**Background**
Field units and rescue teams need to move supplies, stretchers and equipment over ground where a driver shouldn't be exposed. They ask for a remotely driven, four-wheeled electric carrier with a flat deck and no cab.

**Goals**
- Carry 500 kg spread over the deck, with nothing standing above its surface.
- Reach 50 km/h laden, with 30 kW of continuous traction power.
- Climb a 30 % slope laden, and hold there without power.
- Cover 40 km of rough ground on one charge.
- Turn between walls 7 m apart without reversing.
- Stop and hold itself when anyone presses a stop on the vehicle or the operator sends one by radio.
- Supply payloads with 24 V at 15 A.

**Constraints**
- Size: at most 2.6 m long, 1.85 m wide and 1.0 m high. Empty mass: at most 600 kg.
- At least 220 mm clear under the body, laden.
- Traction supply below 120 V DC, also when fully charged.
- Lifted laden from above by four slings with 1 t shackles.
- Works in rain, mud and dust, in air up to 40 °C.
- Electronics can be reached from above with hand tools.
- Volume: 25 vehicles a year. It is a mid-priced product in its trade: cost matters, but less than reliability in the field.
- The maker is a builder of special vehicles with its own welding, machining, sheet and assembly shops. Its suppliers offer castings, forgings, mouldings, printed parts, composites, springs, gears, electronics and complete vehicle units.

**Design reasoning**

**What the slope and the walls decide**

Laden, I have 1,000 kg, or 2,450 N at each wheel. A 30 % slope pulls back with 2,820 N, and soft ground at 5 % adds 470 N, so I need about 3,290 N at the tyres.

One 30 kW motor on the rear axle is the cheap layout. With the laden centre of gravity about 0.8 m up, the rear axle carries two thirds of the weight on the slope and needs a grip of 0.52, which mud doesn't give. Driving all four wheels needs 0.35. A single central motor could do that too, but its propeller shafts would run through the best place for the battery. I take two 15 kW motors, one per axle.

Front steering alone, at 25 degrees inside and 17 outside, sweeps a circle of about 9.3 m. Steering both axles against each other puts the turning centre 700/tan 21° = 1,824 mm from the middle, and the tail corner then sweeps 5.7 m. So both axles steer, and the rear axle is the front one turned round: one set of drive, steering and suspension pieces serves both.

**A narrow keel between long arms**

The wheelbase is 1,400 mm and the tyres are 624 mm in diameter. Wheel travel needs long arms and half-shafts, so the lower body is only 320 mm wide. Each half-shaft is then 443 mm between joints and slopes 12 degrees at rest, about 24 at full droop. A 500 mm keel would make that about 30. The price is an upright drive unit, with the motor above the differential.

The half-shaft passes between the wishbones, and a strut standing on the lower arm would run through it. The strut therefore stands on the upper arm, whose ball joint carries the wheel's load. Its 125 N/mm spring bears 1,550 N empty and 3,650 N laden, so the payload takes 17 mm of the 58 mm stroke. The stop comes at 8,800 N, or 2.4 g. I estimate 260 MPa in the upper legs at 4 g, still to be tested.

The arms are welded steel tube on acetal bushes. Each pair hangs on a 9.53 mm carrier with four M12 bolts. These clamp through steel spacers to the frame; the aluminium hull hangs on rubber round the spacers, so no soft sheet lies in the bolted joint.

**Who carries the deck**

A load-bearing sheet hull would save mass, but every dent would then be structural. I use a welded S355 frame inside a thin hull. Each 38.1 mm top rail takes half the payload, 2,450 N, across 1,162 mm between the inner bulkheads: 2,450 × 1.162 / 8 = 356 N·m, about 150 MPa at a rivet-nut hole if the rail's ends could turn freely. At 2.4 g that would be 360 MPa, just over the yield of 355. But the rail runs on over the outer bulkheads, which hold its ends nearly level and bring the worst moment down toward two thirds. Hangers and posts also tie the top rails through the battery bearers to the keel rails, which share the load. Cross-braced panels between the bulkheads hold the deck fore and aft; two folded tabs on each carry the rail's lengthwise force.

The hull is 2.28 mm 5052 aluminium in flat facets, the deck 3.42 mm. At 25 vehicles a year press dies can't pay, so every panel is laser cut, folded where a bend saves a weld, and welded or screwed. The lifting lugs stand in four pockets, 12 mm below the deck.

**Torque at the wheels and at the rack**

Each motor gives 35 N·m rated and 90 N·m peak through 12:1. At 95 % efficiency the peak is 1,026 N·m per axle, under the transaxle's 1,100, and both axles push with 6,580 N. The rated push is 2,560 N, so the steepest slope is short-time work. At 50 km/h the motor turns at 5,100 rpm, within its 5,500. A 64 N·m spring-applied brake on each input shaft holds 64 × 12 × 2 / 0.312 = 4,920 N.

Turning a laden wheel on dry ground takes about 165 N·m, with a grip of 0.7, a 200 mm contact width and 64 mm from kingpin to tyre centre. At full lock the inner wheel's lever shrinks to about 77 mm, and the rack needs roughly 3.1 kN for both wheels. The worm gearmotor's 68 N·m on an 18.75 mm pitch radius gives 3.6 kN, and 5.3 kN at peak. That is enough, though thin. The worm holds the angle without a brake.

One milled block holds the pinion, the yoke and both rack guides in line, whatever the bulkhead's flatness. The uprights are milled from 7075. Tyres, hubs, brakes, struts, shafts, transaxles, motors and inverters are bought: at this volume I can't develop them better.

**Current, heat and stopping**

Four modules of 25.9 V and 105 Ah make 104 V and 10.9 kWh. Seven lithium cells per module at 4.2 V come to 118 V fully charged. They stand head to tail between the axles, so that each link joins a plus to a minus. A shelf above them carries the power box, computer and control box, under a 636 mm hatch.

The 24 V converter gives 90 A × 27.6 V = 2.48 kW; my loads take 1.9 kW and the payload socket 0.41. Each axle rejects 1.7 kW into a radiator rated at 2 kW for 40 K, so the coolant runs 34 K above the air. The fans blow up through a deck grille. The ducts and the window's frame are printed in nylon, since their shapes would otherwise need moulds.

Two tail buttons and the radio stop lie in series. By wire they drop the battery's contactors, cut drive and steering, apply the service brakes and, a second later, close the holding brakes. The motors' cables arch over the outer bulkheads; brake hoses loop to the wheels with slack for full lock at full droop.

**Putting it together**

The painted hull comes first and the frame is lowered into it. Carriers, steering gears and drive units follow, then the arms and wheels, the battery and shelf, and last the belly plate and decks. The power box is serviced through the hatch. The other boxes on the shelf have screws beyond its rim and need the centre deck off, the inverters need the end decks off, and a battery module needs the centre deck and the shelf off. I accept that for a rare job.

**Check against the brief**

- Payload, 500 kg: met when spread, up to the struts' stop at 2.4 g; harder landings are to be tested, and the fatigue life of the rails' and arms' welds on rough ground is still to be worked out. The whole load on the hatch alone isn't allowed, because its two ribs are too slender for jolts. A rule won't keep it off, and the power box lies below, so before release the ribs, and the deck and beams round the hatch, must be made strong enough for 500 kg at 2.4 g and proof-loaded; that makes the hatch heavier to lift.
- Flat deck: met, the lugs end 12 mm below the surface and the screws are countersunk.
- 50 km/h and 30 kW: met by the motors' ratings, 2 × 15 kW: at that speed they push with about 2,050 N, against some 700 for soft ground and air. The battery is rated only for its peak current, so how long it gives 30 kW is to be tested.
- 30 % slope: met, 6,580 N against 3,290; how long the motors hold their peak is to be tested. Holding: met, 4,920 N against 2,820.
- 40 km: to be tested. The battery allows 272 Wh/km.
- Turning: met, 5.7 m.
- Stop: the circuit is there; stopping distance is to be tested. Halting from 50 km/h within the fixed second would take 1.4 g, more than the tyres grip, so the holding brakes close on turning shafts. Their delay must last until the wheels stand, or they must be rated for such stops. Both buttons are at the tail, out of reach from the nose. Before release one more must go on each side of the nose, in series with them and guarded against brush that could press it. Neither this change nor the hatch's strengthening is in the model yet: it still has only the two tail buttons and the slender ribs.
- Payload supply: met.
- Size: met, 2,332 × 1,649 × 896 mm.
- Mass: met at the rated 500 kg. My sum of the pieces runs nearer 530, also inside the limit.
- Clearance: met, about 260 mm laden under the body. The lower ball joints hang to 178 mm, inside the wheels.
- Below 120 V: met, 118 V full.
- Lifting: to be tested with a proof load. With two lugs carrying everything at 45 degrees, each sees 6.9 kN, or 24 MPa of tear-out. The slings' side pull on the lugs and the bending of the outriggers must be calculated first.
- Rain, mud and dust: sealed boxes and a draining belly; to be tested. 40 °C: not yet met under a full deck; on the ratings the coolant reaches 74 °C. That holds only with open grilles, and a spread load covers them, so the ducts need a further outlet that no load can close.
- Access: met, from above with hand tools, though most boxes need a deck panel off.
- Cost: not costed.

Some trade-offs remain. At full bump the tyre stands only 15 mm under the front arch, and at full lock its shoulder passes a few millimetres from the arch's wall, so packed mud will rub. That stays open: the racks' stroke must be shortened, for which the turn has room, and the front arch raised. The steering only approximates true rolling angles, so the tyres scrub in tight turns. The radiators lie above their tanks' caps, so the coolant must be filled with the pump running. Laser-cut deck edges need deburring by hand before painting.

design.py (build123d, millimetres) builds the pieces and their assembly, and ends with product, the parts list, where each made piece names the folder of its shop programs. Its other words: bodies: what moves as one, the first standing still; joins: how the copies of a body hold; joints: a tree, each at 0 in the pose drawn; loops: pins that close a linkage; couples: gears, screws, belts and cables; rolls: how it runs on the floor; springs: their two ends; cables: drawn only; order: each copy with the way it comes from, and how far; show: about six seconds of the product at work; along: threaded on before the wire is fixed; bends: pressed aside as the other moves; carries: the load of its use; yearly: how many are made in a year; spec: the ratings, loads, sizes and flows of such a product; drives: what moves each axis; tools: tool points with their payload; tolerances: datums, sizes and fits that matter, by piece. Part 1 of 4:

FILE: design.py
"""A remotely driven electric carrier with four driven and steered wheels.

The nose points to -y and the left side to +x; the origin lies on the floor midway between the axles.
Hull, frame and suspension pieces are drawn where they sit at the front left; units and turned pieces stand on their own axis.
"""
import math

from build123d import *


# ---------------------------------------------------------------- stock
SKIN, HULL_BEND = 2.28, 3  # hull sheet, aluminium, and its inside radius
DECK_T, DECK_BEND = 3.42, 4.5  # deck sheet, aluminium
PLATE, PLATE_BEND = 3.04, 4  # pockets, shelf and panels
THICK = 4.76  # bulkheads, floors, lugs
TUBE, BIG_TUBE, TUBE_WALL, TUBE_R = 31.75, 38.1, 1.6, 2.5  # square frame tube
SEAM = 0.05  # root gap of a welded seam, each side
RELIEF = 2  # a bend stops so far short of a corner
LEAD_IN = 0.5  # chamfer of a bore's mouth
X, Y, Z = Vector(1, 0, 0), Vector(0, 1, 0), Vector(0, 0, 1)

# ---------------------------------------------------------------- hull (sizes to the middle of the sheet)
HEIGHT, AXLE_Y = 896, 700
KEEL_X, KEEL_Z, KEEL_TOP = 160, 291, 520
ROOF_X, FRONT_ROOF, REAR_ROOF = 380, 743, 806  # the wheel arches' roofs begin at ROOF_X
WALL_Y = 345  # the walls of the battery bay
FRONT_KNEE, REAR_KNEE = (-553, 668), (625, 700)  # y where each roof starts to fall, z where it meets the wall
SIDE_X, BAND_Z, NOSE_BAND_Z = 718, 856, 876  # the deck's edge, and the seam under its band
CREASE_X, CREASE_Z, SILL_X, SILL_Z = 741, 715, 708, 535
NOSE_X, NOSE_Y, CORNER_Y = 279, -1112, -942
CHEEK_LEAN, NOSE_LEAN, TAIL_LEAN = 0.22, 0.42, 0.42  # set back for each mm down
BROW_X, BROW_Y, BROW_Z = 190, -1153, 850  # front edge of the ledge over the window
CHIN_Z, JAW_X, JAW_Z, KNEE_Z, CHEEK_X = 320, 172, 428, 565, 462
POD_FOOT_Z, POD_X, POD_Z = 662, 296, 770  # where the window's pod runs out into the cheek
WING_ROOT_Y, WING_X, WING_Y, WING_FLARE = 690, 808, 866, 15.4
TAIL_CORNER_X, TAIL_CORNER_Y, TAIL_X, TAIL_Y = 772, 1118, 280, 1162
LAMP_X, LAMP_Z, LAMP_L, LAMP_H, LAMP_STUDS = 402, 812, 212, 36, [(x, y) for x in (-80, 80) for y in (-38, 28)]
LAMP_SEAT, LAMP_DIP = Vector(420, -982, LAMP_Z), 1  # the light bar looks straight ahead, dipped by so many degrees
BEZEL_Z, BEZEL_T, BEZEL_TOP, BEZEL_FOOT, BEZEL_LOW, BEZEL_LIP = 772, 15, 188, 210, -82, 27  # the window's frame; heights along the nose plate
WINDOW = [(112, -52), (128, -52), (142, -18), (180, -18), (172, 72)]
PANE_T, EYELET, BEZEL_SCREWS, LIP_SCREWS = 3, (180, -52), [(-124, -68), (124, -68)], (-152, 0, 152)
EYELET_NOTCH, EYELET_DEEP = 23, 8
ARCH_RIVETS = [(-880, 768), (-800, 768), (-730, 768), (-565, 772), (-515, 757), (-455, 735)]
STATUS_AT, TAIL_POD = (35, 828), (690, 790, 885, 1035, 30)
STOP_X, STOP_Z, MAIN_SWITCH_X, REAR_CAMERA_Z = 270, 745, 110, 720
STATUS_LENS, STATUS_PLAY = (28, 7), 0.6  # the lens has play in its painted slot
EARTH_STUD = (-891, 384)  # in the left keel side
GROMMET_HOLE, GROMMETS = 16, [(150, 470), (190, 470)]  # from the axle toward the middle

# ---------------------------------------------------------------- deck
DECK_Y, PANEL_X, PANEL_L = 90, 619, 1386  # the centre panel
SLOT, DECK_GAP = 14, 8  # drain slots along and across the centre panel
POCKET_W, POCKET_L, POCKET_CLIP = 145, 162, (48, 62)
HATCH, HATCH_GAP, RING_SCREW = 636, 1.5, 350
GRILLE_L, GRILLE_W, GRILLE_Y = 520, 38, (-1018, 1108)
DECK_LUG_Y = -645  # the screws along the front deck's inner edge
PORT_D, PORTS = 52, ((-118, -890), (92, 1015))

WHEEL_X, TYRE_R, TYRE_PITCHES = 678, 312, 30
RIM_SEAT, RIM_HALF, RIM_LIP, RIM_HOLES = 164.7, 89, 182, 12  # rim 13 x 7J
STUD_PCD, SPIGOT_D, HUB_FACE, DISC_HAT, NAVE_T = 100, 60, 680, 5, 5
WHEEL_STUD, NAVE_BOSS, CONE_D = 30, 3, 18  # the nuts bear in 60 degree seats in sprung bosses
LOWER_PIVOT, LOWER_BALL = Vector(195, 0, 330), Vector(595, 0, 204)
UPPER_PIVOT, UPPER_BALL = Vector(215, 0, 490), Vector(574, 0, 431)
DROOP, BUMP = -12.4, 13.1  # of the lower arm, at the strut's two stops
PIVOT_D, PIVOT_WALL, PIVOT_HALF, LEG_ROOT, LEG_TIP = 31.75, 3.6, 90.7, 71, 15
BUSH_D, BUSH_L, BUSH_FLANGE, SLEEVE_D, SLEEVE_WALL, SLEEVE_HALF = 25, 26, 4, 19.05, 3.4, 95  # the arm floats 0.6 on its sleeve
CARRIER_T, EAR_T, EAR_Y, SIDE_T = 9.53, 6.35, SLEEVE_HALF + 0.1, 7.94  # carrier, its ears and their inner faces, and the frame's side plate
CARRIER_HALF, CARRIER_Z, CARRIER_BOLTS, CARRIER_HOLE = 110, (306, 514), [(y, z) for y in (-76, 76) for z in (354, 486)], 13
SPACER_D, SPACER_L, MOUNT_HOLE = 30, 6.35, 40  # carrier and frame meet on steel spacers; the hull hangs on rubber round them
# leg tube and wall, height of the block's bar, its tilt, and its roll: the lower stud points up, the upper one down
ARMS = {"lower": (LOWER_PIVOT, LOWER_BALL, 25.4, 2.4, 31.75, 0, 0), "upper": (UPPER_PIVOT, UPPER_BALL, 28.575, 3.4, 38.1, 6, 180)}
BLOCK_W, BLOCK_BACK, BLOCK_STEP = 63.5, 48, 36  # back and step from the ball
PIVOT_HOLE = 12.3  # for the M12 pivot bolts
BRACE_U, BRACE_D, BRACE_WALL = 108, 19.05, 1.6
SHANK_IN, FINE = 26, 1.5  # tie rod threads: engaged length and pitch
BALL_D, BALL_STAND, JOINT_D, JOINT_SEAT = 30, 24, 40, (-20, 2)  # ball joints: ball, its centre to the lug, the housing and its seat from the ball
TAPER_D, TAPER_L, TAPER, STUD_THREAD = 18, 16, 1 / 8, 14  # ball studs, taper 1:8
TAPER_SEAT, TAPER_FLANGE = 25, (32, 4)  # the steel seat that takes a stud's taper
WEB_X, WEB_T, LUG_T, LUG_X, LUG_HALF = 616, 24, 16, 573, 52  # upright
HUB_PILOT, HUB_SCREW, CALIPER_SCREW, CAMBER_SCREW, ARM_SCREW = 76, 37, (70, 26), (20, 10), (602, 26)
DOWEL_D, DOWEL_L, DOWEL_IN, CAMBER_DOWEL, ARM_DOWEL = 10, 28, 15, (22, 30), (590, 42)
CAMBER_H, CAMBER_X, CAMBER_HALF = 40, 552, 32
DISC_D, DISC_X, DISC_T = 230, 655, 9
STEER_T, STEER_X, STEER_Y = 12.7, 500, 160  # the steering arm points inward and toward the vehicle's middle: at full lock 25 degrees inside, 17 outside
STRUT_X, STRUT_LOW, STRUT_TOP, EYE_W, SPRING_Z, SPRING_L, STRUT_HOLE = 445, 492, 826, 40, 623, 175, 108
GUSSET_BACK = 120  # the upper arm's gusset reaches so far from the strut's eye toward the pivot
STRUT_IN, STRUT_OUT, FORK_W = 58, 54, EYE_W + 0.5  # stroke from the height at rest; the wheel then stands 15 under the front roof
INNER_CV, OUTER_CV, SHAFT_HOLE = Vector(150, 0, 405), Vector(583, 0, TYRE_R), 104

# ---------------------------------------------------------------- one axle: y from the axle, the vehicle's end toward -y
BULKHEAD_Y, MOTOR_Z, DRIVE_FEET = 119, 610, [(x, y) for x in (-58, 58) for y in (-92, 92)]
RACK_Y, RACK_Z, RACK_D, RACK_PLAY, RACK_HALF, RACK_BALL, RACK_STROKE, RACK_HOLE = 179, 373, 25, 0.1, 149, 170, 50, 85
MODULE, PINION_TEETH, RACK_GAPS, BACKLASH = 2.5, 15, 17, 0.1
PINION_Z = dict(foot=333, shoulder=343, teeth=356, teeth_end=390, neck=404, top=494)
HOUSING_HALF, HOUSING_Y, HOUSING_Z, GEARMOTOR_SCREW = 60, 226, (326, 418), (36, 22)
HOUSING_SCREWS = [(x, RACK_Z + z) for x in (-48, 48) for z in (-32, 32)]
GUIDE_D, GUIDE_SEAT, GUIDE_IN, GUIDE_BORE = 44, 38, 36, 28
RACK_BUSH = (32, 20, 39, 3.5)  # ISO 2795: outside, length, flange and its thickness
GUIDE_END = RACK_HALF - RACK_STROKE - RACK_BUSH[3]  # the bushes' flanges are the rack's stops
YOKE_D, YOKE_BACK, YOKE_LIFT, YOKE_SPRING, PLUG_THREAD = 18.5, 33, 0.1, (12, 14), (20, 1.5, 17)  # its back from the rack's axis, and its gap to the plug
KEY_W, KEY_L, KEY_Z, KEY_DEPTH = 6, 40, 456, 3.5  # DIN 6885 A 6 x 6
TIE_D, TIE_THREAD, TIE_INNER, TIE_OUTER, AXIAL_BALL = 19.05, 14, 195, 46, 25  # rod, its ends from the two balls, and the inner ball

# ---------------------------------------------------------------- frame
TOP = HEIGHT - DECK_T
FRAME_X = KEEL_X - SPACER_L / 2 - SIDE_T  # outer face of the keel rails
KEEL_RAIL_Z, KEEL_RAIL_HALF, TOP_RAIL_Y, EDGE_X, EDGE_RAIL_Y = KEEL_Z + THICK, AXLE_Y + BULKHEAD_Y + THICK / 2, (-1000, 1085), 671, (-920, 1060)
FLOOR_Z = KEEL_RAIL_Z + TUBE
BEAM_Y, BEAM_SCREW_X = (-940, -270, 450, 950), 200
TOP_RAIL_SCREWS, EDGE_SCREWS = (-970, -650, -540, -100, 280, 720, 835, 1055), (-880, -640, -500, -100, 280, 650, 830, 1030)
BELLY_SCREWS, BELLY_Y = (-780, -400, 0, 400, 780), (-928, 922)
SHEAR_FOOT, SHEAR_HEAD, SHEAR_BAR = Vector(FRAME_X, 0, CARRIER_Z[1]), Vector(ROOF_X, 0, TOP - BIG_TUBE - PLATE), 24  # the panels that brace the deck fore and aft
SHEAR_TAB_W, SHEAR_TAB_L = 45, 76  # their tabs, welded under the top rail
BEARER_Y, BEARER_HALF, BEARER_Z, HANGER_X = 275, 385, 402, 367
POCKET_FLOOR, LIFT_T, LIFT_H, LIFT_HOLE = 828, 9.53, 56, 26  # the lug takes a shackle of 1 t
STAY_Y, STAY_GAP = (-750, -450, -150, 150, 450), 0.8
RIB_X, RIB_L, RIB_H = 105, 560, 36  # under the hatch
SINK_HOLE, SINK_D = 6.5, 11.2  # ISO 10642 M5 in the decks
NUT_HOLE = {5: 7, 8: 11}  # blind rivet nuts

# ---------------------------------------------------------------- electrics
CELL_W, CELL_L, CELL_H, CELL_BOSS, TERMINAL_Y, SHELF = 165, 520, 150, (150, 12), 230, (335, 195)
BOXES = {  # on the shelf: middle, size
    "Power box": ((0, 0), (250, 240, 130)), "Buffer battery": ((-232, -105), (150, 180, 78)), "Brake actuator": ((-232, 100), (130, 130, 100)),
    "Computer": ((232, -130), (150, 110, 50)), "Control box": ((232, 120), (150, 120, 40))}
BOARD, BOARD_HOLE, BOARD_T, BOARD_Z = (126, 100), (57, 28), 1.6, 10
FAN, FAN_T, FANS, FAN_SHIFT, DUCT_H, GRILLE_SCREW, PORT_SCREW = 80, 25, 5, 20, 30, 276, 40
CORE_T, TANK_W, RADIATOR_EAR, COOLANT_D = 45, 30, (242, 28), 16


# ================================================================ helpers
def flip(points):
    """The same points on the other side of the vehicle."""
    return [Vector(-p.X, p.Y, p.Z) for p in map(Vector, points)]


def across(half):
    """A whole outline from its left half."""
    return [*map(Vector, half), *flip(half)[::-1]]


def sides(outline):
    return list(zip(outline, outline[1:] + outline[:1]))


def normal(outline):
    return sum((a.cross(b) for a, b in sides(outline)), Vector()).normalized()


def facet(outline):
    """The plane of an outline."""
    return Plane(outline[0], x_dir=outline[1] - outline[0], z_dir=normal(outline))


def inward(outline, a, b):
    return normal(outline).cross(b - a).normalized()


def neighbour(a, b, outlines):
    """The outline that has an edge along a-b, and the way into it."""
    way, length = (b - a).normalized(), (b - a).length
    for other in outlines:
        for c, d in sides(other):
            ends = sorted((p - a).dot(way) for p in (c, d))
            if all((p - a).cross(way).length < 0.05 for p in (c, d)) and min(ends[1], length) - max(ends[0], 0) > 1:
                return other, inward(other, c, d)
    return None, None


def butts_on(a, b, outline):
    """Whether the edge a-b stands on the face of an outline, away from its rim."""
    if any(abs((p - outline[0]).dot(normal(outline))) > 0.05 for p in (a, b)):
        return False
    rim = Wire.make_polygon(outline)
    return any(Face(rim).distance_to(p) < 0.1 and rim.distance_to(p) > 1 for p in (a + (b - a) * f for f in (0.1, 0.9)))


def turn(u, v):
    """By how much the sheet turns between two facets that leave an edge along u and v, in radians."""
    return math.pi - math.radians(u.get_angle(v))


def fold(outlines, t, r=0, meets=()):
    """Adds one sheet of thickness t through flat outlines. Each outline after the first hangs on an earlier one by a bend
    of inside radius r. Other edges stand back so that they meet their neighbours corner to corner, ready for welding."""
    outlines = [[Vector(p) for p in o] for o in outlines]
    bends = []
    for k, child in enumerate(outlines[1:], 1):
        bends.append(next((parent, child, a, b) for parent in outlines[:k] for a, b in sides(child) if neighbour(a, b, [parent])[0]))
    solids, tangents = [], {}
    for outline in outlines:
        n, lines = normal(outline), []
        others = [o for o in [*outlines, *meets] if not all(p in outline for p in o)]
        for a, b in sides(outline):
            u, (other, v) = inward(outline, a, b), neighbour(a, b, others)
            butts = [normal(o) for o in others if butts_on(a, b, o)]
            bent = [k for k, (parent, child, *_) in enumerate(bends) if [outline, other] in ([parent, child], [child, parent])]
            if bent:
                back = (r + t / 2) * math.tan(turn(u, v) / 2)
            elif butts:
                back = t / 2 * (1 + abs(n.dot(butts[0]))) / abs(u.dot(butts[0])) + SEAM
            else:
                back = t / 2 * math.tan(turn(u, v) / 2) + SEAM if other else 0
            lines.append((a + u * back, (b - a).normalized(), u, bent))
        corners = [p + d * ((q - p).dot(u) / d.dot(u)) for (p, d, *_), (q, _, u, _) in zip(lines[-1:] + lines, lines)]
        for (a, b), (_, _, u, bent) in zip(sides(corners), lines):
            if bent:
                tangents.setdefault(bent[0], []).append((a, b, u))
        solids.append(Solid.extrude(Face(Wire.make_polygon([p - n * t / 2 for p in corners])), n * t))
    for (a, b, u), (c, d, v) in tangents.values():
        way = (b - a).normalized()
        lo, hi = sorted((p - a).dot(way) for p in (c, d))
        a, b = a + way * (max(lo, 0) + RELIEF), a + way * (min(hi, (b - a).length) - RELIEF)
        hollow = (v - u * v.dot(u)).normalized()
        strip = Face(Wire.make_polygon([a - hollow * t / 2, b - hollow * t / 2, b + hollow * t / 2, a + hollow * t / 2]))
        solids.append(Solid.revolve(strip, math.degrees(turn(u, v)), Axis(a + hollow * (r + t / 2), hollow.cross(u))))
    add(solids)


def skirt(a, b, za, zb):
    """A flange that hangs from the edge a-b down to the heights za and zb."""
    a, b = Vector(a), Vector(b)
    return [a, b, Vector(b.X, b.Y, zb), Vector(a.X, a.Y, za)]


def on(at, way=Z, x=None):
    """The place at a point, with its z along a way."""
    return Plane(Vector(at), x_dir=x, z_dir=Vector(way)).location


def rod(a, b, d, mode=Mode.ADD):
    """A round bar, or a hole, from a to b."""
    a, b = Vector(a), Vector(b)
    add(Solid.make_cylinder(d / 2, (b - a).length, Plane(a, z_dir=b - a)), mode=mode)


def block(lo, hi, mode=Mode.ADD):
    """A box between two corners."""
    lo, hi = (Vector(*map(pick, tuple(lo), tuple(hi))) for pick in (min, max))
    add(Solid.make_box(*(hi - lo), Plane(lo)), mode=mode)


def pierce(points, way, d, reach=8):
    """Holes through a wall at the points."""
    way = Vector(way).normalized()
    add([Solid.make_cylinder(d / 2, 2 * reach, Plane(Vector(p) - way * reach, z_dir=way)) for p in points], mode=Mode.SUBTRACT)


def spin(profile, mode=Mode.ADD):
    """A body of revolution about z from (radius, z) corners."""
    revolve(Face(Wire.make_polygon([(r, 0, z) for r, z in profile])), Axis.Z, mode=mode)


def prism(outline, way, mode=Mode.ADD):
    add(Solid.extrude(Face(Wire.make_polygon([Vector(p) for p in outline])), Vector(way)), mode=mode)


def opposite(plane):
    """Takes a piece that is symmetric about this plane to the other side of the vehicle."""
    origin, x, z = flip([plane.origin, plane.x_dir, plane.z_dir])
    return Plane(origin, x_dir=x, z_dir=-z).location * plane.location.inverse()


def mirrored(make, *args):
    with BuildPart() as part:
        add(mirror(make(*args), Plane.YZ, mode=Mode.PRIVATE))
    return part.part


def sink(points, way=Z):
    """Countersunk holes for M5 screws; the points lie on the face that looks along way."""
    for p in points:
        add(on(p, way) * Solid.make_cone(SINK_HOLE / 2, SINK_D / 2, (SINK_D - SINK_HOLE) / 2, Plane.XY.offset((SINK_HOLE - SINK_D) / 2)), mode=Mode.SUBTRACT)
    pierce(points, way, SINK_HOLE, 6)


def lead_in(at, way, d):
    """The chamfer at the mouth of a bore that goes in along way."""
    add(on(at, way) * Solid.make_cone(d / 2 + LEAD_IN, d / 2, LEAD_IN), mode=Mode.SUBTRACT)


def both(points):
    """Each point and its twin on the other side."""
    return [q for p in points for q in (Vector(p), *flip([p]))]


# ================================================================ standard parts; screws without a lock nut go in with medium thread locker
HEX = {4: 7, 5: 8, 6: 10, 8: 13, 10: 16, 12: 18, 14: 21, 16: 24, 20: 30}  # across flats
KEYS = {3: 2.5, 4: 3, 5: 4, 6: 5, 8: 6, 10: 8}
UP = (Align.CENTER, Align.CENTER, Align.MIN)


def hexagon(af, z0, z1, mode=Mode.ADD):
    prism([(af / math.sqrt(3) * math.cos(k * math.pi / 3), af / math.sqrt(3) * math.sin(k * math.pi / 3), z0) for k in range(6)], (0, 0, z1 - z0), mode)


def make_hex_bolt(d, length):  # ISO 4017
    with BuildPart() as bolt:
        hexagon(HEX[d], 0, {8: 5.3, 10: 6.4, 12: 7.5}[d])
        rod((0, 0, 0), (0, 0, -length), d)
    return bolt.part


def make_flange_bolt(length):  # DIN 6921 M12
    with BuildPart() as bolt:
        spin([(0, 4), (8, 4), (13.3, 1.8), (13.3, 0), (6, 0), (6, -length), (0, -length)])
        hexagon(16, 2, 11.5)
    return bolt.part


def make_flange_nut(d):  # DIN 6926
    flange = {12: 26, 14: 29.9}[d] / 2
    with BuildPart() as nut:
        spin([(0, 4), (HEX[d] / 2, 4), (flange, 2), (flange, 0), (0, 0)])
        hexagon(HEX[d], 2, d)
        Cylinder(d / 2, d, align=UP, mode=Mode.SUBTRACT)
    return nut.part


def make_dowel():  # ISO 2338
    r = DOWEL_D / 2
    with BuildPart() as pin:
        spin([(0, 0), (r - 1, 0), (r, 1), (r, DOWEL_L - 1), (r - 1, DOWEL_L), (0, DOWEL_L)])
    return pin.part


def make_cap_screw(d, length):  # ISO 4762
    with BuildPart() as screw:
        Cylinder({3: 5.5, 4: 7, 5: 8.5, 6: 10, 8: 13, 10: 16}[d] / 2, d, align=UP)
        hexagon(KEYS[d], 0.45 * d, d, Mode.SUBTRACT)
        rod((0, 0, 0), (0, 0, -length), d)
    return screw.part


def make_sunk_screw(length):  # ISO 10642 M5
    with BuildPart() as screw:
        spin([(0, 0), (SINK_D / 2, 0), (2.5, 2.5 - SINK_D / 2), (2.5, -length), (0, -length)])
        hexagon(3, -2, 0, Mode.SUBTRACT)
    return screw.part


def make_button_screw(length):  # ISO 7380 M5
    with BuildPart() as screw:
        spin([(0, 2.75), (1.9, 2.75), (3.6, 1.9), (4.75, 0.4), (4.75, 0), (2.5, 0), (2.5, -length), (0, -length)])
        hexagon(3, 1, 2.75, Mode.SUBTRACT)
    return screw.part


def make_nut(d, high, collar=0):  # ISO 4032, ISO 4035; with a collar ISO 10511
    with BuildPart() as nut:
        hexagon(HEX[d], 0, high)
        if collar:
            Cylinder(0.45 * HEX[d], high + collar, align=UP)
        Cylinder(d / 2, high + collar, align=UP, mode=Mode.SUBTRACT)
    return nut.part


def make_ring(bore, outside, high):  # a bearing's ring, a washer, a spring's envelope
    with BuildPart() as ring:
        Cylinder(outside / 2, high, align=UP)
        Cylinder(bore / 2, high, align=UP, mode=Mode.SUBTRACT)
    return ring.part


def make_rivet_nut(d):  # small countersunk head, flush with z = 0
    r = NUT_HOLE[d] / 2
    with BuildPart() as nut:
        spin([(d / 2 + 0.3, 0), (r + 0.5, 0), (r, -0.5), (r, -2 * d - 2), (d / 2, -2 * d - 2), (d / 2, -d), (d / 2 + 0.3, -d)])
    return nut.part


def make_clinch_nut(d):
    shank, body, high = {5: (6.4, 8.7, 2), 6: (8.75, 11.05, 4.1)}[d]
    with BuildPart() as nut:
        spin([(d / 2, -0.9), (shank / 2, -0.9), (shank / 2, 0), (body / 2, 0), (body / 2, high), (d / 2, high)])
    return nut.part


# ================================================================ hull: flat facets, folded and welded
def side(y, z):
    """A point on the left side, above or below its crease."""
    x, edge = (SIDE_X, BAND_Z) if z >= CREASE_Z else (SILL_X, SILL_Z)
    return Vector(CREASE_X + (x - CREASE_X) * (z - CREASE_Z) / (edge - CREASE_Z), y, z)


def cheek(x, z):
    return Vector(x, NOSE_Y + (x - NOSE_X) * (CORNER_Y - NOSE_Y) / (SIDE_X - NOSE_X) + CHEEK_LEAN * (NOSE_BAND_Z - z), z)


def nose(x, z):
    return Vector(x, BROW_Y + NOSE_LEAN * (BROW_Z - z), z)


def nose_crease(z):
    """Where the nose plate meets the cheek."""
    return nose((nose(0, z).Y - cheek(0, z).Y) / (cheek(1, z).Y - cheek(0, z).Y), z)


def tail(x, z):
    return Vector(x, TAIL_Y - TAIL_LEAN * (BAND_Z - z), z)


def flank(z, roof):
    """The half width of the hull where it widens from the keel to a roof."""
    return KEEL_X + (ROOF_X - KEEL_X) * (z - KEEL_TOP) / (roof - KEEL_TOP)


def meet(a, b, plane):
    """Where the line a-b goes through a plane."""
    return a + (b - a) * ((plane.origin - a).dot(plane.z_dir) / (b - a).dot(plane.z_dir))


CHIN = Vector(KEEL_X, nose(0, CHIN_Z).Y, KEEL_Z)
BROW, LEDGE, POD = nose(BROW_X, BROW_Z), cheek(NOSE_X, NOSE_BAND_Z), cheek(POD_X, POD_Z)
CORNER, CORNER_FOOT = cheek(SIDE_X, BAND_Z), cheek(side(0, FRONT_ROOF).X, FRONT_ROOF)
TAIL_CORNER, TAIL_ROOF = Vector(TAIL_CORNER_X, TAIL_CORNER_Y, BAND_Z), tail(ROOF_X, REAR_ROOF)
TAIL_CHEEK = facet([tail(TAIL_X, BAND_Z), TAIL_ROOF, TAIL_CORNER])
WING_ROOT, WING, WING_FOOT = side(WING_ROOT_Y, BAND_Z), Vector(WING_X, WING_Y, BAND_Z), Vector(WING_X + WING_FLARE, WING_Y, REAR_ROOF)
WING_ROOT_FOOT = meet(side(0, REAR_ROOF), side(1, REAR_ROOF), facet([WING_ROOT, WING, WING_FOOT]))
TAIL_FOOT = meet(WING_FOOT, WING_FOOT + TAIL_CORNER - WING, TAIL_CHEEK)
FLANK_CREASE = meet(nose_crease(KNEE_Z), nose_crease(POD_FOOT_Z), facet([Vector(KEEL_X, 0, KEEL_TOP), Vector(KEEL_X, 1, KEEL_TOP), Vector(ROOF_X, 0, FRONT_ROOF)]))


def arch(way, roof, knee):
    """The wall of the battery bay, and the ramp above it up to the edge where it meets the roof."""
    y, (knee_y, knee_z) = way * WALL_Y, knee
    low, high = [Vector(flank(knee_z, roof), y, knee_z), side(y, knee_z)], [Vector(ROOF_X, knee_y, roof), side(knee_y, roof)]
    crease = side(y + (knee_y - y) * (CREASE_Z - knee_z) / (roof - knee_z), CREASE_Z)
    return [Vector(KEEL_X, y, KEEL_Z), side(y, SILL_Z), low[1], low[0], Vector(KEEL_X, y, KEEL_TOP)], [*low, crease, *high[::-1]]


FRONT_WALL, FRONT_RAMP = arch(-1, FRONT_ROOF, FRONT_KNEE)
REAR_WALL, REAR_RAMP = arch(1, REAR_ROOF, REAR_KNEE)
HULL = {
    "nose": across([nose(KEEL_X + SKIN, CHIN_Z), nose(JAW_X, JAW_Z), nose_crease(KNEE_Z), nose_crease(POD_FOOT_Z), BROW]),
    "chin": across([CHIN + X * SKIN, nose(KEEL_X + SKIN, CHIN_Z)]),
    "ledge": across([BROW, LEDGE]),
    "upper gusset": [BROW, POD, LEDGE],
    "lower gusset": [BROW, nose_crease(POD_FOOT_Z), POD],
    "cheek": [CORNER, LEDGE, POD, nose_crease(POD_FOOT_Z), nose_crease(KNEE_Z), cheek(CHEEK_X, FRONT_ROOF), CORNER_FOOT],
    "upper side": [CORNER, CORNER_FOOT, FRONT_RAMP[3], FRONT_RAMP[2], REAR_RAMP[2], REAR_RAMP[3], WING_ROOT_FOOT, WING_ROOT],
    "lower side": [FRONT_RAMP[2], FRONT_WALL[2], FRONT_WALL[1], REAR_WALL[1], REAR_WALL[2], REAR_RAMP[2]],
    "bilge": [*FRONT_WALL[:2], *REAR_WALL[1::-1]],
    "front wall": FRONT_WALL, "front ramp": FRONT_RAMP,
    "front roof": [FRONT_RAMP[4], FRONT_RAMP[3], CORNER_FOOT, cheek(ROOF_X, FRONT_ROOF)],
    "front keel": [FRONT_WALL[0], FRONT_WALL[4], nose(KEEL_X, KEEL_TOP), nose(KEEL_X, CHIN_Z), CHIN],
    "front flank": [FRONT_WALL[4], FRONT_WALL[3], FRONT_RAMP[4], cheek(ROOF_X, FRONT_ROOF), FLANK_CREASE, nose(KEEL_X, KEEL_TOP)],
    "rear wall": REAR_WALL, "rear ramp": REAR_RAMP,
    "rear roof": [REAR_RAMP[4], REAR_RAMP[3], WING_ROOT_FOOT, WING_FOOT, TAIL_FOOT, TAIL_ROOF],
    "rear keel": [REAR_WALL[0], REAR_WALL[4], tail(KEEL_X, KEEL_TOP), tail(KEEL_X, KEEL_Z)],
    "rear flank": [REAR_WALL[4], REAR_WALL[3], REAR_RAMP[4], TAIL_ROOF, tail(KEEL_X, KEEL_TOP)],
    "wing front": [WING_ROOT, WING_ROOT_FOOT, WING_FOOT, WING],
    "wing side": [WING, WING_FOOT, TAIL_FOOT, TAIL_CORNER],
    "tail cheek": [TAIL_CORNER, TAIL_FOOT, TAIL_ROOF, tail(TAIL_X, BAND_Z)],
    "tail": across([tail(KEEL_X, KEEL_Z), tail(KEEL_X, KEEL_TOP), TAIL_ROOF, tail(TAIL_X, BAND_Z)]),
}


def hull_sheet(*names):
    fold([HULL[name] for name in names], SKIN, HULL_BEND, [*HULL.values(), *map(flip, HULL.values())])


def outside(name, at, x=X):
    """The plane of a facet's outer face, with its origin over a point."""
    n = normal(HULL[name])
    n *= math.copysign(1, n.dot(at - Vector(0, 0, FRONT_ROOF)))
    return Plane(at + n * SKIN / 2, x_dir=x, z_dir=n)


NOSE_FACE, LEDGE_FACE = outside("nose", nose(0, BEZEL_Z)), outside("ledge", nose(0, BROW_Z))
LAMP_FACE = outside("cheek", cheek(LAMP_X, LAMP_Z), cheek(1, 0) - cheek(0, 0))
SIDE_FACE = outside("upper side", side(*STATUS_AT), Y)
TAIL_FACE = outside("tail", tail(0, REAR_CAMERA_Z))
STOPS = both([tail(STOP_X, STOP_Z) + TAIL_FACE.z_dir * SKIN / 2])
MAIN_SWITCH = tail(MAIN_SWITCH_X, STOP_Z) + TAIL_FACE.z_dir * SKIN / 2
RIVETS = [side(y, z) + SIDE_FACE.z_dir * SKIN / 2 for y, z in ARCH_RIVETS]
POD_X0, POD_X1, POD_Y0, POD_Y1, POD_H = TAIL_POD
POD_MID = Vector((POD_X0 + POD_X1) / 2, (POD_Y0 + POD_Y1) / 2, REAR_ROOF - SKIN / 2)
POD_SCREWS = [POD_MID + Y * y for y in (-55, -5)]
POD_WIRE, POD_LAMP = POD_MID + Y * 25, 14
LIP_HOLES = [LEDGE_FACE.from_local_coords((x, 16, 0)) for x in LIP_SCREWS]


def window(grow):
    with BuildSketch() as opening:
        Polygon(*WINDOW[1:], *[(-x, v) for x, v in WINDOW[:0:-1]], align=None)
        if grow:
            offset(amount=grow, kind=Kind.INTERSECTION)
        fillet(opening.vertices(), 4)
    return opening.sketch


def make_nose_plate():
    with BuildPart() as plate:
        hull_sheet("nose", "chin", "ledge")
        extrude(NOSE_FACE * window(-4), -2 * SKIN, mode=Mode.SUBTRACT)
        pierce([NOSE_FACE.from_local_coords(p) for p in BEZEL_SCREWS], NOSE_FACE.z_dir, 5.5)
        pierce(both([NOSE_FACE.from_local_coords(EYELET)]), NOSE_FACE.z_dir, 20.5)
        pierce(LIP_HOLES, LEDGE_FACE.z_dir, 5.5, 3)
    return plate.part


def make_cheek():
    with BuildPart() as plate:
        hull_sheet("cheek")
        with BuildSketch(LAMP_FACE):
            RectangleRounded(LAMP_L, LAMP_H, 2)
            with Locations(*LAMP_STUDS):
                Circle(2)
        extrude(amount=-2 * SKIN, mode=Mode.SUBTRACT)
    return plate.part


def make_hull_plate(*names):
    with BuildPart() as plate:
        hull_sheet(*names)
    return plate.part


def make_wing():
    return make_hull_plate("wing side", "wing front")


def make_side(status_lamp=False):
    with BuildPart() as plate:
        hull_sheet("upper side", "lower side")
        pierce(RIVETS, SIDE_FACE.z_dir, 4.1)
        if status_lamp:
            with BuildSketch(SIDE_FACE):
                SlotOverall(*(size + STATUS_PLAY for size in STATUS_LENS), rotation=90)
            extrude(amount=-2 * SKIN, mode=Mode.SUBTRACT)
    return plate.part


DOUBLER_FACE = SIDE_FACE.offset(-1.5 * SKIN)


def make_doubler():
    """Stiffens the side's edge over the front wheel."""
    line = [SIDE_FACE.to_local_coords(p) for p in RIVETS]
    ends = [line[0] - X * 20, line[-3], line[-1] + (line[-1] - line[-3]).normalized() * 20]
    with BuildPart() as strip:
        with BuildSketch(DOUBLER_FACE):
            Polygon(*[(p.X, p.Y - 11) for p in ends], *[(p.X, p.Y + 24) for p in ends[::-1]], align=None)
            with Locations(*[(p.X, p.Y) for p in line]):
                Circle(2.05, mode=Mode.SUBTRACT)
        extrude(amount=SKIN / 2, both=True)
    return strip.part


def make_blind_rivet():
    with BuildPart() as rivet:
        spin([(0.9, 1.3), (2.5, 1), (4, 0), (2, 0), (2, -8), (0.9, -8)])
    return rivet.part


def make_arch(end):
    way, roof = {"front": (-1, FRONT_ROOF), "rear": (1, REAR_ROOF)}[end]
    with BuildPart() as liner:
        hull_sheet(f"{end} ramp", f"{end} wall", f"{end} roof")
        pierce([(STRUT_X, way * AXLE_Y, roof)], Z, STRUT_HOLE)
        if end == "rear":
            pierce(POD_SCREWS, Z, 4.5)
            pierce([POD_WIRE], Z, GROMMET_HOLE)
    return liner.part


def make_keel_side(end, earth_stud=False):
    way = {"front": -1, "rear": 1}[end]
    at = lambda y, z: (KEEL_X, way * (AXLE_Y - y), z)
    with BuildPart() as liner:
        hull_sheet(f"{end} keel", f"{end} flank")
        pierce([at(0, INNER_CV.Z)], X, SHAFT_HOLE)
        pierce([at(RACK_Y, RACK_Z)], X, RACK_HOLE)
        pierce([at(*p) for p in CARRIER_BOLTS], X, MOUNT_HOLE)
        pierce([at(*p) for p in GROMMETS], X, GROMMET_HOLE)
        if earth_stud:
            pierce([(KEEL_X, *EARTH_STUD)], X, 6.6)
    return liner.part


def make_tail_plate():
    with BuildPart() as plate:
        hull_sheet("tail")
        pierce([*STOPS, MAIN_SWITCH], TAIL_FACE.z_dir, 22.3)
        pierce([TAIL_FACE.origin], TAIL_FACE.z_dir, 20.5)
    return plate.part


# ================================================================ window, lamps and fittings
LIP_T = 5


def make_bezel():
    """In the frame of the nose plate's face."""
    along, up = (NOSE_FACE.to_local_coords(NOSE_FACE.origin + way) for way in (LEDGE_FACE.y_dir, LEDGE_FACE.z_dir))
    brow = NOSE_FACE.to_local_coords(LEDGE_FACE.origin)
    corner = brow - along * (brow.Z / along.Z)
    front = corner + up * LIP_T + along * ((BEZEL_T - up.Z * LIP_T) / along.Z)
    back = brow + along * BEZEL_LIP
    half = [(BEZEL_FOOT - 22, BEZEL_LOW), (BEZEL_FOOT, BEZEL_LOW + 18), (BEZEL_FOOT - 2, -20), (BEZEL_TOP, 86), (BEZEL_TOP - 14, 100)]
    with BuildPart() as bezel:
        section = [Vector(0, BEZEL_LOW, 0), Vector(0, BEZEL_LOW, BEZEL_T - 5), Vector(0, BEZEL_LOW + 5, BEZEL_T), front, back + up * LIP_T, back, corner]
        prism([p - X * BEZEL_FOOT for p in section], X * 2 * BEZEL_FOOT)
        prism([(x, v, -2 * BEZEL_LIP) for x, v in half + [(-x, v) for x, v in half[::-1]]], Z * 4 * BEZEL_LIP, Mode.INTERSECT)
        extrude(window(0), BEZEL_T, mode=Mode.SUBTRACT)
        extrude(window(5.3), PANE_T + 0.2, mode=Mode.SUBTRACT)
        with Locations(*[(x, v, BEZEL_T) for x, v in BEZEL_SCREWS]):
            CounterBoreHole(2.75, 5.5, 3)
        with BuildSketch(Plane.XY.offset(BEZEL_T)):  # each lower corner is notched round its camera
            with Locations(*both([Vector(EYELET) + Vector(EYELET_NOTCH, -EYELET_NOTCH)])):
                RectangleRounded(4 * EYELET_NOTCH, 4 * EYELET_NOTCH, 8)
        extrude(amount=-EYELET_DEEP, mode=Mode.SUBTRACT)
        pierce(both([EYELET]), Z, 20.5, BEZEL_T)
        pierce([NOSE_FACE.to_local_coords(p) for p in LIP_HOLES], up, 5.5, LIP_T + 1)
    return bezel.part


def make_pane():
    """Smoked: the main camera looks through it."""
    with BuildPart() as pane:
        extrude(window(5), PANE_T)
    return pane.part


def make_eyelet_camera():
    with BuildPart() as camera:
        spin([(0, 9), (6, 9), (7, 12), (12, 12), (13, 9), (18, 9), (19, 7), (19, 0), (10, 0), (10, -26), (0, -26)])
    return camera.part


def make_panel_nut(d, af, high):
    with BuildPart() as nut:
        hexagon(af, 0, high)
        Cylinder(d / 2, high, align=UP, mode=Mode.SUBTRACT)
    return nut.part


CAMERA_SHELF = nose(0, 738) + Y * (SKIN + PLATE) / 2 * math.hypot(1, NOSE_LEAN) - Vector(0, -NOSE_LEAN, 1) * 20
CAMERA_AT = CAMERA_SHELF + Vector(0, 30, PLATE / 2)


def make_camera_bracket():
    a, b = CAMERA_SHELF - X * 35, CAMERA_SHELF + X * 35
    down = Vector(0, NOSE_LEAN, -1) * 32
    with BuildPart() as bracket:
        fold([[a, b, b + Y * 60, a + Y * 60], [b, a, a + down, b + down]], PLATE, PLATE_BEND)
        pierce([CAMERA_AT + X * x for x in (-14, 14)], Z, 4.5)
    return bracket.part


def make_camera():
    with BuildPart() as camera:
        block((-22, -20, 0), (22, 24, 84))
        rod((0, -20, 60), (0, -44, 60), 34)
        pierce([(x, 0, 0) for x in (-14, 14)], Z, 4, 10)
    return camera.part


LAMP_WALL, LAMP_SCREWS = 3, [(x, 0, 0) for x in (-55, 55)]
LAMP_BACK = LAMP_FACE.offset(-SKIN)  # the cheek's inner face
BEAM = (-Y).rotate(Axis.X, LAMP_DIP)


def make_lamp_pocket():
    """A tunnel from the slanting cheek back to a floor that is square to the beam."""
    l, h, floor = LAMP_L / 2, LAMP_H / 2, Plane(LAMP_SEAT, x_dir=X, z_dir=BEAM)
    low, high = LAMP_STUDS[0][1], LAMP_STUDS[1][1]

    def tunnel(wall):
        mouth = [LAMP_BACK.from_local_coords((x * (l + wall), y * (h + wall))) for x, y in ((-1, -1), (1, -1), (1, 1), (-1, 1))]
        return Solid.make_loft([Wire.make_polygon(mouth), Wire.make_polygon([meet(p, p - BEAM, floor.offset(-wall)) for p in mouth])], ruled=True)

    with BuildPart() as pocket:
        with BuildSketch(LAMP_BACK):
            with Locations((0, (low + high) / 2)):
                RectangleRounded(LAMP_L + 16, high - low + 14, 4)
            with Locations(*LAMP_STUDS):
                Circle(2.25, mode=Mode.SUBTRACT)
        extrude(amount=-LAMP_WALL)
        add(tunnel(LAMP_WALL))
        add(tunnel(0), mode=Mode.SUBTRACT)
        pierce([floor.from_local_coords(p) for p in LAMP_SCREWS], BEAM, 4.5)
        pierce([LAMP_SEAT], BEAM, 12)
    return pocket.part


def make_lamp():
    with BuildPart() as lamp:
        block((-75, -15, 0), (75, 15, 22))
        pierce(LAMP_SCREWS, Z, 4, 10)
    return lamp.part


def make_lamp_lens():
    with BuildPart() as lens:
        block((-72, -13, 22), (72, 12, 24))
        with Locations((0, 3, 24)), GridLocations(17.5, 0, 8, 1):
            Cone(7, 4, 4, align=UP)
    return lens.part


def make_clinch_stud():
    with BuildPart() as stud:
        Cylinder(2, 12, align=UP)
    return stud.part


def make_tail_pod():
    """It hangs under the wing from z = 0."""
    w, l = (POD_X1 - POD_X0) / 2, (POD_Y1 - POD_Y0) / 2
    with BuildPart() as pod:
        prism([(-w, y, z) for y, z in [(-l, 0), (-l, -POD_H), (l - 8, -POD_H), (l, -POD_H + 3), (l, 0)]], X * 2 * w)
        block((3 - w, 3 - l, 3 - POD_H), (w - 3, l - 8, 0), Mode.SUBTRACT)
        for p in POD_SCREWS:
            rod(p - POD_MID, p - POD_MID + Z * (2 - POD_H), 11)
            pierce([p - POD_MID], Z, 3.3, 16)
        pierce([(0, l, -POD_LAMP)], Y, 16.5, 9)
    return pod.part


ANTENNA, ANTENNA_X = (16, 110, 3), 30  # in the plastic pods, since the hull shields the radios


def make_antenna():
    with BuildPart() as antenna:
        Box(*ANTENNA, align=UP)
    return antenna.part


def make_tapping_screw(length):  # 4.2 pan head
    with BuildPart() as screw:
        spin([(0, 3.1), (3, 3.1), (4, 2), (4, 0), (2.1, 0), (2.1, -length), (0, -length)])
    return screw.part


def make_tail_lamp():
    with BuildPart() as lamp:
        spin([(0, 5), (7, 4), (10, 2), (10, 0), (8, 0), (8, -20), (0, -20)])
    return lamp.part


def make_status_lamp():
    with BuildPart() as lamp:
        with BuildSketch():
            SlotOverall(*STATUS_LENS, rotation=90)
        extrude(amount=-SKIN)
        block((-9, -19, -SKIN - 12), (9, 19, -SKIN))
    return lamp.part


def make_stop_button():  # for a 22 mm panel hole
    with BuildPart() as button:
        spin([(0, 30), (12, 29), (19, 25), (20, 19), (9, 17), (9, 10), (14.5, 9), (14.5, 0), (11, 0), (11, -44), (0, -44)])
    return button.part


def make_main_switch():  # for a 22 mm panel hole, with its key
    with BuildPart() as switch:
        spin([(0, 11), (9.5, 11), (9.5, 9), (14.5, 9), (14.5, 0), (11, 0), (11, -44), (0, -44)])
        block((-1.5, -11, 11), (1.5, 11, 34))
    return switch.part


def make_hull_mount():
    r, lip, half = MOUNT_HOLE / 2, MOUNT_HOLE / 2 + 3, SPACER_L / 2
    with BuildPart() as grommet:
        spin([(SPACER_D / 2, half), (lip, half), (lip, SKIN / 2), (r, SKIN / 2), (r, -SKIN / 2), (lip - 1, -SKIN / 2), (r, -half), (SPACER_D / 2, -half)])
    return grommet.part


def make_grommet():
    with BuildPart() as grommet:
        spin([(5, 2 + SKIN / 2), (10.5, 2 + SKIN / 2), (10.5, SKIN / 2), (8, SKIN / 2), (8, -SKIN / 2), (9.2, -SKIN / 2), (7.5, -3 - SKIN / 2), (5, -3 - SKIN / 2)])
    return grommet.part


# ================================================================ decks
DECK_Z, HEM = HEIGHT - DECK_T / 2, 1.5  # HEM: the open seam under the band
DECK_RAIL_Y = (WING_ROOT_Y - 1240, WING_ROOT_Y)
DECK_SCREWS = both([*[(STRUT_X, y, HEIGHT) for y in TOP_RAIL_SCREWS], *[(EDGE_X, y, HEIGHT) for y in EDGE_SCREWS], *[(BEAM_SCREW_X, y, HEIGHT) for y in BEAM_Y]])
DECK_ENDS = [DECK_Y + way * (PANEL_L / 2 + DECK_GAP) for way in (-1, 1)]
HATCH_SCREWS = [Vector(0, DECK_Y, HEIGHT) + (X * (HATCH / 2 - 16)).rotate(Axis.Z, 45 * k) for k in range(8)]
RING_SCREWS = [Vector(0, DECK_Y, HEIGHT) + (X * RING_SCREW).rotate(Axis.Z, 45 + 90 * k) for k in range(4)]
LUG_SCREWS = both([(BEAM_SCREW_X, DECK_LUG_Y, HEIGHT)])
GRILLE_AT = [Pos(0, y, TOP) * Rot(0, 0, turned) for y, turned in zip(GRILLE_Y, (0, 180))]
GRILLE_SCREWS = [Vector(x, y, HEIGHT) for y in GRILLE_Y for x in (-GRILLE_SCREW, GRILLE_SCREW)]
PORT_SCREWS = [Vector(x + dx, y, HEIGHT) for x, y in PORTS for dx in (-PORT_SCREW, PORT_SCREW)]
RAIL_SCREWS = [Vector(EDGE_X, y, HEIGHT) for y in EDGE_SCREWS if DECK_RAIL_Y[0] < y < DECK_RAIL_Y[1]]
CENTRE_SCREWS = [p for p in DECK_SCREWS if abs(p.X) < PANEL_X and DECK_ENDS[0] < p.Y < DECK_ENDS[1]]
END_DECK_SCREWS = {end: [p for p in DECK_SCREWS + LUG_SCREWS + GRILLE_SCREWS + PORT_SCREWS if (p.Y - y) * way > 0] for end, y, way in zip(("front", "rear"), DECK_ENDS, (-1, 1))}

def make_end_deck(end):
    k, band, way = ("front", "rear").index(end), BAND_Z + HEM, {"front": -1, "rear": 1}[end]
    horn = DECK_RAIL_Y[k] + way * 0.5
    edge, low = [([(SIDE_X, horn), (SIDE_X, CORNER.Y), (NOSE_X, NOSE_Y)], [band, band, NOSE_BAND_Z + HEM]),
                 ([(SIDE_X, horn + 2), (WING_X, WING_Y), (TAIL_CORNER_X, TAIL_CORNER_Y), (TAIL_X, TAIL_Y)], [band] * 4)][k]
    edge = [Vector(x, y, DECK_Z) for x, y in edge]
    top = across([(POCKET_X, DECK_ENDS[k], DECK_Z), (POCKET_X, edge[0].Y, DECK_Z), *edge])
    skirts = [skirt(a, b, za, zb) for a, b, za, zb in zip(edge, edge[1:], low, low[1:])]
    with BuildPart() as deck:
        fold([top, *skirts, *map(flip, skirts), skirt(*both(edge[-1:]), low[-1], low[-1])], DECK_T, DECK_BEND)
        with BuildSketch(Plane.XY.offset(TOP)):
            with Locations((0, GRILLE_Y[k])):
                RectangleRounded(GRILLE_L, GRILLE_W, 3)
            with Locations(PORTS[k]):
                Circle(PORT_D / 2)
        extrude(amount=DECK_T, mode=Mode.SUBTRACT)
        sink(END_DECK_SCREWS[end])
    return deck.part


def make_deck_rail():
    (y0, y1), tab = DECK_RAIL_Y, 40
    a, b = POCKET_Y[0] + POCKET_L / 2, POCKET_Y[1] - POCKET_L / 2
    near = PANEL_X + HATCH_GAP
    top = [(SIDE_X, y0), (SIDE_X, y1), (POCKET_X, y1), (POCKET_X, b), (near, b), (near, b - tab), (POCKET_X, b - tab), (POCKET_X, a + tab), (near, a + tab), (near, a), (POCKET_X, a), (POCKET_X, y0)]
    top = [(x, y, DECK_Z) for x, y in top]
    with BuildPart() as rail:
        fold([top, skirt(*top[:2], BAND_Z + HEM, BAND_Z + HEM)], DECK_T, DECK_BEND)
        sink(RAIL_SCREWS)
    return rail.part


def octagon(flats, mode=Mode.ADD):
    with BuildSketch(mode=Mode.PRIVATE) as shape:
        with Locations((0, DECK_Y)):
            RegularPolygon(flats / 2, 8, major_radius=False, rotation=22.5)
        fillet(shape.vertices(), flats / 2 - HATCH / 2 + 40)
    add(shape.sketch, mode=mode)


def make_centre_deck():
    x, y, (cx, cy) = POCKET_X - POCKET_W, PANEL_L / 2 + DECK_GAP / 2 - POCKET_L, POCKET_CLIP
    quarter = [(PANEL_X, y), (x + cx, y), (x, y + cy), (x, PANEL_L / 2)]
    half = [(a, -b) for a, b in quarter[::-1]] + quarter
    with BuildPart() as deck:
        with BuildSketch(Plane.XY.offset(TOP)):
            Polygon(*[(a, DECK_Y + b) for a, b in half + [(-a, b) for a, b in half[::-1]]], align=None)
            octagon(HATCH + 2 * HATCH_GAP, Mode.SUBTRACT)
        extrude(amount=DECK_T)
        sink(CENTRE_SCREWS + RING_SCREWS)
    return deck.part


def make_hatch():
    with BuildPart() as hatch:
        with BuildSketch(Plane.XY.offset(TOP)):
            octagon(HATCH)
        extrude(amount=DECK_T)
        sink(HATCH_SCREWS)
    return hatch.part


def make_hatch_rib():
    with BuildPart() as rib:
        with BuildSketch(Plane.YZ):
            half = [(RIB_L / 2, 0), (RIB_L / 2, -12), (RIB_L / 4, -RIB_H)]
            Polygon(*[(-y, z) for y, z in half], *half[::-1], align=None)
        extrude(amount=THICK / 2, both=True)
    return rib.part


def make_hatch_ring():
    with BuildPart() as ring:
        with BuildSketch(Plane.XY.offset(TOP - THICK)):
            octagon(HATCH + 44)
            with Locations(*[(p.X, p.Y) for p in RING_SCREWS]):
                Circle(16)
            octagon(HATCH - 64, Mode.SUBTRACT)
        extrude(amount=THICK)
        pierce(HATCH_SCREWS + RING_SCREWS, Z, 6.4, 10)
    return ring.part


BELLY_HOLES = both([(FRAME_X - TUBE / 2, y, KEEL_Z) for y in BELLY_SCREWS])


def make_belly_plate():
    with BuildPart() as belly:
        with BuildSketch(Plane.XY.offset(KEEL_Z)):
            with Locations((0, sum(BELLY_Y) / 2)):
                RectangleRounded(2 * KEEL_X - SKIN - 1, BELLY_Y[1] - BELLY_Y[0], 4)
            with GridLocations(0, 2 * WALL_Y, 1, 3):
                Circle(6, mode=Mode.SUBTRACT)  # drains
        extrude(amount=THICK)
        sink(BELLY_HOLES, -Z)
    return belly.part


def make_grille():
    with BuildPart() as grille:
        with BuildSketch():
            RectangleRounded(2 * GRILLE_SCREW + 22, GRILLE_W + 20, 4)
            with GridLocations(11, 0, 47, 1):
                SlotOverall(GRILLE_W - 2, 7.5, rotation=90, mode=Mode.SUBTRACT)
            with Locations((-GRILLE_SCREW, 0), (GRILLE_SCREW, 0)):
                Circle(2.75, mode=Mode.SUBTRACT)
        extrude(amount=-SKIN)
    return grille.part


FAN_Z, CORE_HALF = -SKIN - DUCT_H, FANS * FAN / 2
CORE_Z = FAN_Z - FAN_T - CORE_T
FAN_AT = [Vector((k - (FANS - 1) / 2) * FAN, FAN_SHIFT, FAN_Z) for k in range(FANS)]
RADIATOR_SCREWS = both([(RADIATOR_EAR[0], FAN_SHIFT + way * RADIATOR_EAR[1], FAN_Z) for way in (-1, 1)])
SPIGOT_L, RADIATOR_PORTS = 12, both([(CORE_HALF + TANK_W / 2, FAN_SHIFT + 25, CORE_Z)])


def make_duct():
    """It leads the air of the row of fans up to the grille."""
    def funnel(end, steep, flat):
        mouth = Plane((0, (flat - steep) / 2, -SKIN - 3)) * Face.make_rect(GRILLE_L + 2 * end, GRILLE_W + steep + flat)
        throat = Plane((0, FAN_SHIFT + (flat - steep) / 2, FAN_Z + 5)) * Face.make_rect(2 * (CORE_HALF - 4 + end), FAN - 10 + steep + flat)
        return Solid.make_loft([mouth.outer_wire(), throat.outer_wire()], ruled=True)

    with BuildPart() as duct:
        block((-GRILLE_SCREW - 11, -GRILLE_W / 2 - 10, -SKIN - 3), (GRILLE_SCREW + 11, GRILLE_W / 2 + 10, -SKIN))
        add(funnel(9, 3, 6))
        block((-RADIATOR_EAR[0] - 10, FAN_SHIFT - FAN / 2 - 1, FAN_Z), (RADIATOR_EAR[0] + 10, FAN_SHIFT + FAN / 2 + 1, FAN_Z + 5))
        for p in RADIATOR_SCREWS:
            rod(p, p + Z * 17, 11)
        add(funnel(0, 0, 0), mode=Mode.SUBTRACT)
        block((-GRILLE_L / 2, -GRILLE_W / 2, -SKIN - 3), (GRILLE_L / 2, GRILLE_W / 2, 0), Mode.SUBTRACT)
        block((4 - CORE_HALF, FAN_SHIFT - FAN / 2 + 5, FAN_Z), (CORE_HALF - 4, FAN_SHIFT + FAN / 2 - 5, FAN_Z + 5), Mode.SUBTRACT)
        pierce([(x, 0, -SKIN) for x in (-GRILLE_SCREW, GRILLE_SCREW)], Z, 5.5, 3)
        pierce(RADIATOR_SCREWS, Z, 3.3, 15)
    return duct.part


def make_fan():
    with BuildPart() as fan:
        with BuildSketch():
            RectangleRounded(FAN - 0.4, FAN - 0.4, 4)
            Circle(FAN / 2 - 2, mode=Mode.SUBTRACT)
            Circle(16)
            with PolarLocations(27, 7):
                Rectangle(25, 2, rotation=25)
        extrude(amount=-FAN_T)
    return fan.part


def make_radiator():
    """It hangs under the duct by two ears; its core is drawn with one fin in five."""
    near, far, end = FAN_SHIFT - FAN / 2, FAN_SHIFT + FAN / 2, CORE_HALF + TANK_W
    with BuildPart() as radiator:
        with BuildSketch(Plane.XY.offset(CORE_Z)):
            with Locations((0, FAN_SHIFT)):
                Rectangle(2 * end, FAN)
                with GridLocations(10, 0, round(CORE_HALF / 5), 1):
                    Rectangle(8, FAN - 8, mode=Mode.SUBTRACT)
        extrude(amount=CORE_T)
        for way in (-1, 1):
            block((way * (end - 3), near, CORE_Z), (way * end, far, FAN_Z))
            block((way * end, near, FAN_Z - 3), (way * (RADIATOR_EAR[0] + 10), far, FAN_Z))
        for p in RADIATOR_PORTS:
            rod(p, p - Z * SPIGOT_L, COOLANT_D)
        pierce(RADIATOR_SCREWS, Z, 4.5)
    return radiator.part


def make_deck_socket(insert, key):
    """The two sockets differ in their insert's size and in the angle of its key, so neither takes the other's plug."""
    with BuildPart() as socket:
        with BuildSketch():
            SlotOverall(2 * PORT_SCREW + 18, 30)
        extrude(amount=-12)
        spin([(0, 0), (PORT_D / 2 + 3, 0), (PORT_D / 2 + 3, -30), (14, -40), (0, -40)])
        spin([(0, -12), (insert / 2, -12), (insert / 2, -22), (PORT_D / 2 - 1, -22), (PORT_D / 2 - 1, 0), (0, 0)], Mode.SUBTRACT)
        with Locations((0, 0, -22)), PolarLocations(insert / 2, 1, key):
            Box(6, 4, 10, align=UP)
        pierce([(x, 0, 0) for x in (-PORT_SCREW, PORT_SCREW)], Z, 5, 13)
    return socket.part


# ================================================================ frame: square tube and plate, welded
BULKHEAD_FACE = -BULKHEAD_Y - THICK / 2  # the outer bulkhead carries the inverter
STEERING_FACE = -BULKHEAD_FACE  # and the inner one the steering gear
RAIL_UNDER = TOP - BIG_TUBE
POCKET_X = PANEL_X + SLOT  # the pockets' outer edge, and the edge rails' inner one
POCKET_Y = [DECK_Y + way * (PANEL_L + DECK_GAP - POCKET_L) / 2 for way in (-1, 1)]
SEAM_Y = [DECK_Y + way * (PANEL_L + DECK_GAP) / 2 for way in (-1, 1)]
OUTRIGGER_Y = sorted([EDGE_RAIL_Y[0] + TUBE / 2, DECK_Y, EDGE_RAIL_Y[1] - TUBE / 2, *(y + way * (POCKET_L / 2 + PLATE + TUBE / 2) for y in POCKET_Y for way in (-1, 1))])
MODULE_X = [(k - 1.5) * 168 for k in range(4)]
HANGER_FOOT = Vector(HANGER_X, 0, BEARER_Z + TUBE)
HANGER_RISE = Vector(STRUT_X, 0, RAIL_UNDER) - HANGER_FOOT
HANGER_LEAN = math.degrees(math.atan2(HANGER_RISE.X, HANGER_RISE.Z))
# Lengths of square tube along their own x: size, from, to, places of rivet nuts in the top face, their thread.
TUBES = {
    "keel rail": (TUBE, -KEEL_RAIL_HALF, KEEL_RAIL_HALF, BELLY_SCREWS, 5),
    "top rail": (BIG_TUBE, *TOP_RAIL_Y, TOP_RAIL_SCREWS, 5),
    "edge rail": (TUBE, *EDGE_RAIL_Y, EDGE_SCREWS, 5),
    "deck beam": (TUBE, BIG_TUBE / 2 - STRUT_X, STRUT_X - BIG_TUBE / 2, (-BEAM_SCREW_X, BEAM_SCREW_X), 5),
    "seam beam": (TUBE, BIG_TUBE / 2 - STRUT_X, STRUT_X - BIG_TUBE / 2, (), 5),
    "outrigger": (TUBE, STRUT_X + BIG_TUBE / 2, EDGE_X - TUBE / 2, (), 5),
    "bearer": (TUBE, -BEARER_HALF, BEARER_HALF, MODULE_X, 8),
    "post": (TUBE, FLOOR_Z, BEARER_Z, (), 5),
}


def square_tube(size, start, end):
    with BuildSketch(Plane.YZ.offset(start)) as section:
        RectangleRounded(size, size, TUBE_R)
        RectangleRounded(size - 2 * TUBE_WALL, size - 2 * TUBE_WALL, TUBE_R - TUBE_WALL, mode=Mode.SUBTRACT)
    extrude(section.sketch, end - start)


def make_frame_tube(name):
    size, start, end, nuts, thread = TUBES[name]
    with BuildPart() as tube:
        square_tube(size, start, end)
        if nuts:
            with Locations(*[(x, 0, size / 2) for x in nuts]):
                CounterSinkHole(NUT_HOLE[thread] / 2, NUT_HOLE[thread] / 2 + 0.5, 4, 90)
    return tube.part


def make_hanger():
    with BuildPart() as hanger:
        square_tube(TUBE, -TUBE, HANGER_RISE.length + TUBE)
        level = Vector(1, 0, 0).rotate(Axis.Z, HANGER_LEAN)
        split(bisect_by=Plane((0, 0, 0), z_dir=level))
        split(bisect_by=Plane((HANGER_RISE.length, 0, 0), z_dir=-level))
    return hanger.part


BULKHEAD_TOP, BULKHEAD_RIB = 440, 56
PANEL_SCREWS = both([(150, 0, 566), (282, 0, 742)])  # for the inverter's panel
STEERING_SCREWS, EARTH_HOLE = [Vector(x, 0, z) for x, z in HOUSING_SCREWS], Vector(110, 0, 400)


def make_bulkhead():
    shoulder, edge = REAR_ROOF + 4, STRUT_X + BIG_TUBE / 2
    inner = FRAME_X - BULKHEAD_RIB
    half = [(FRAME_X - TUBE, KEEL_RAIL_Z + 2), (FRAME_X - TUBE, FLOOR_Z), (FRAME_X, FLOOR_Z), (FRAME_X, CARRIER_Z[1]), (ROOF_X - 6, shoulder), (edge, shoulder + 14), (edge, RAIL_UNDER), (ROOF_X - 50, RAIL_UNDER), (inner, KEEL_TOP + 25), (inner, BULKHEAD_TOP),
            (HOUSING_HALF + 12, HOUSING_Z[1] - 2)]
    with BuildPart() as bulkhead:
        with BuildSketch(Plane.XZ):
            Polygon(*half, *[(-x, z) for x, z in half[::-1]], align=None)
            with Locations(*[(x, KEEL_RAIL_Z + 19) for x in (-86, 86)]):
                Circle(10, mode=Mode.SUBTRACT)  # drains
        extrude(amount=THICK / 2, both=True)
        pierce(STEERING_SCREWS, Y, 9)
        pierce([*PANEL_SCREWS, EARTH_HOLE], Y, 6.6)
    return bulkhead.part


def make_bolting_plate(half, t):
    """The carrier, and the frame's side plate behind it."""
    with BuildPart() as plate:
        with BuildSketch(Plane.YZ):
            with Locations((0, sum(CARRIER_Z) / 2)):
                RectangleRounded(2 * half, CARRIER_Z[1] - CARRIER_Z[0], 6)
            with Locations((0, INNER_CV.Z)):
                Circle(SHAFT_HOLE / 2, mode=Mode.SUBTRACT)
            with Locations(*CARRIER_BOLTS):
                Circle(CARRIER_HOLE / 2, mode=Mode.SUBTRACT)
        extrude(amount=t)
    return plate.part
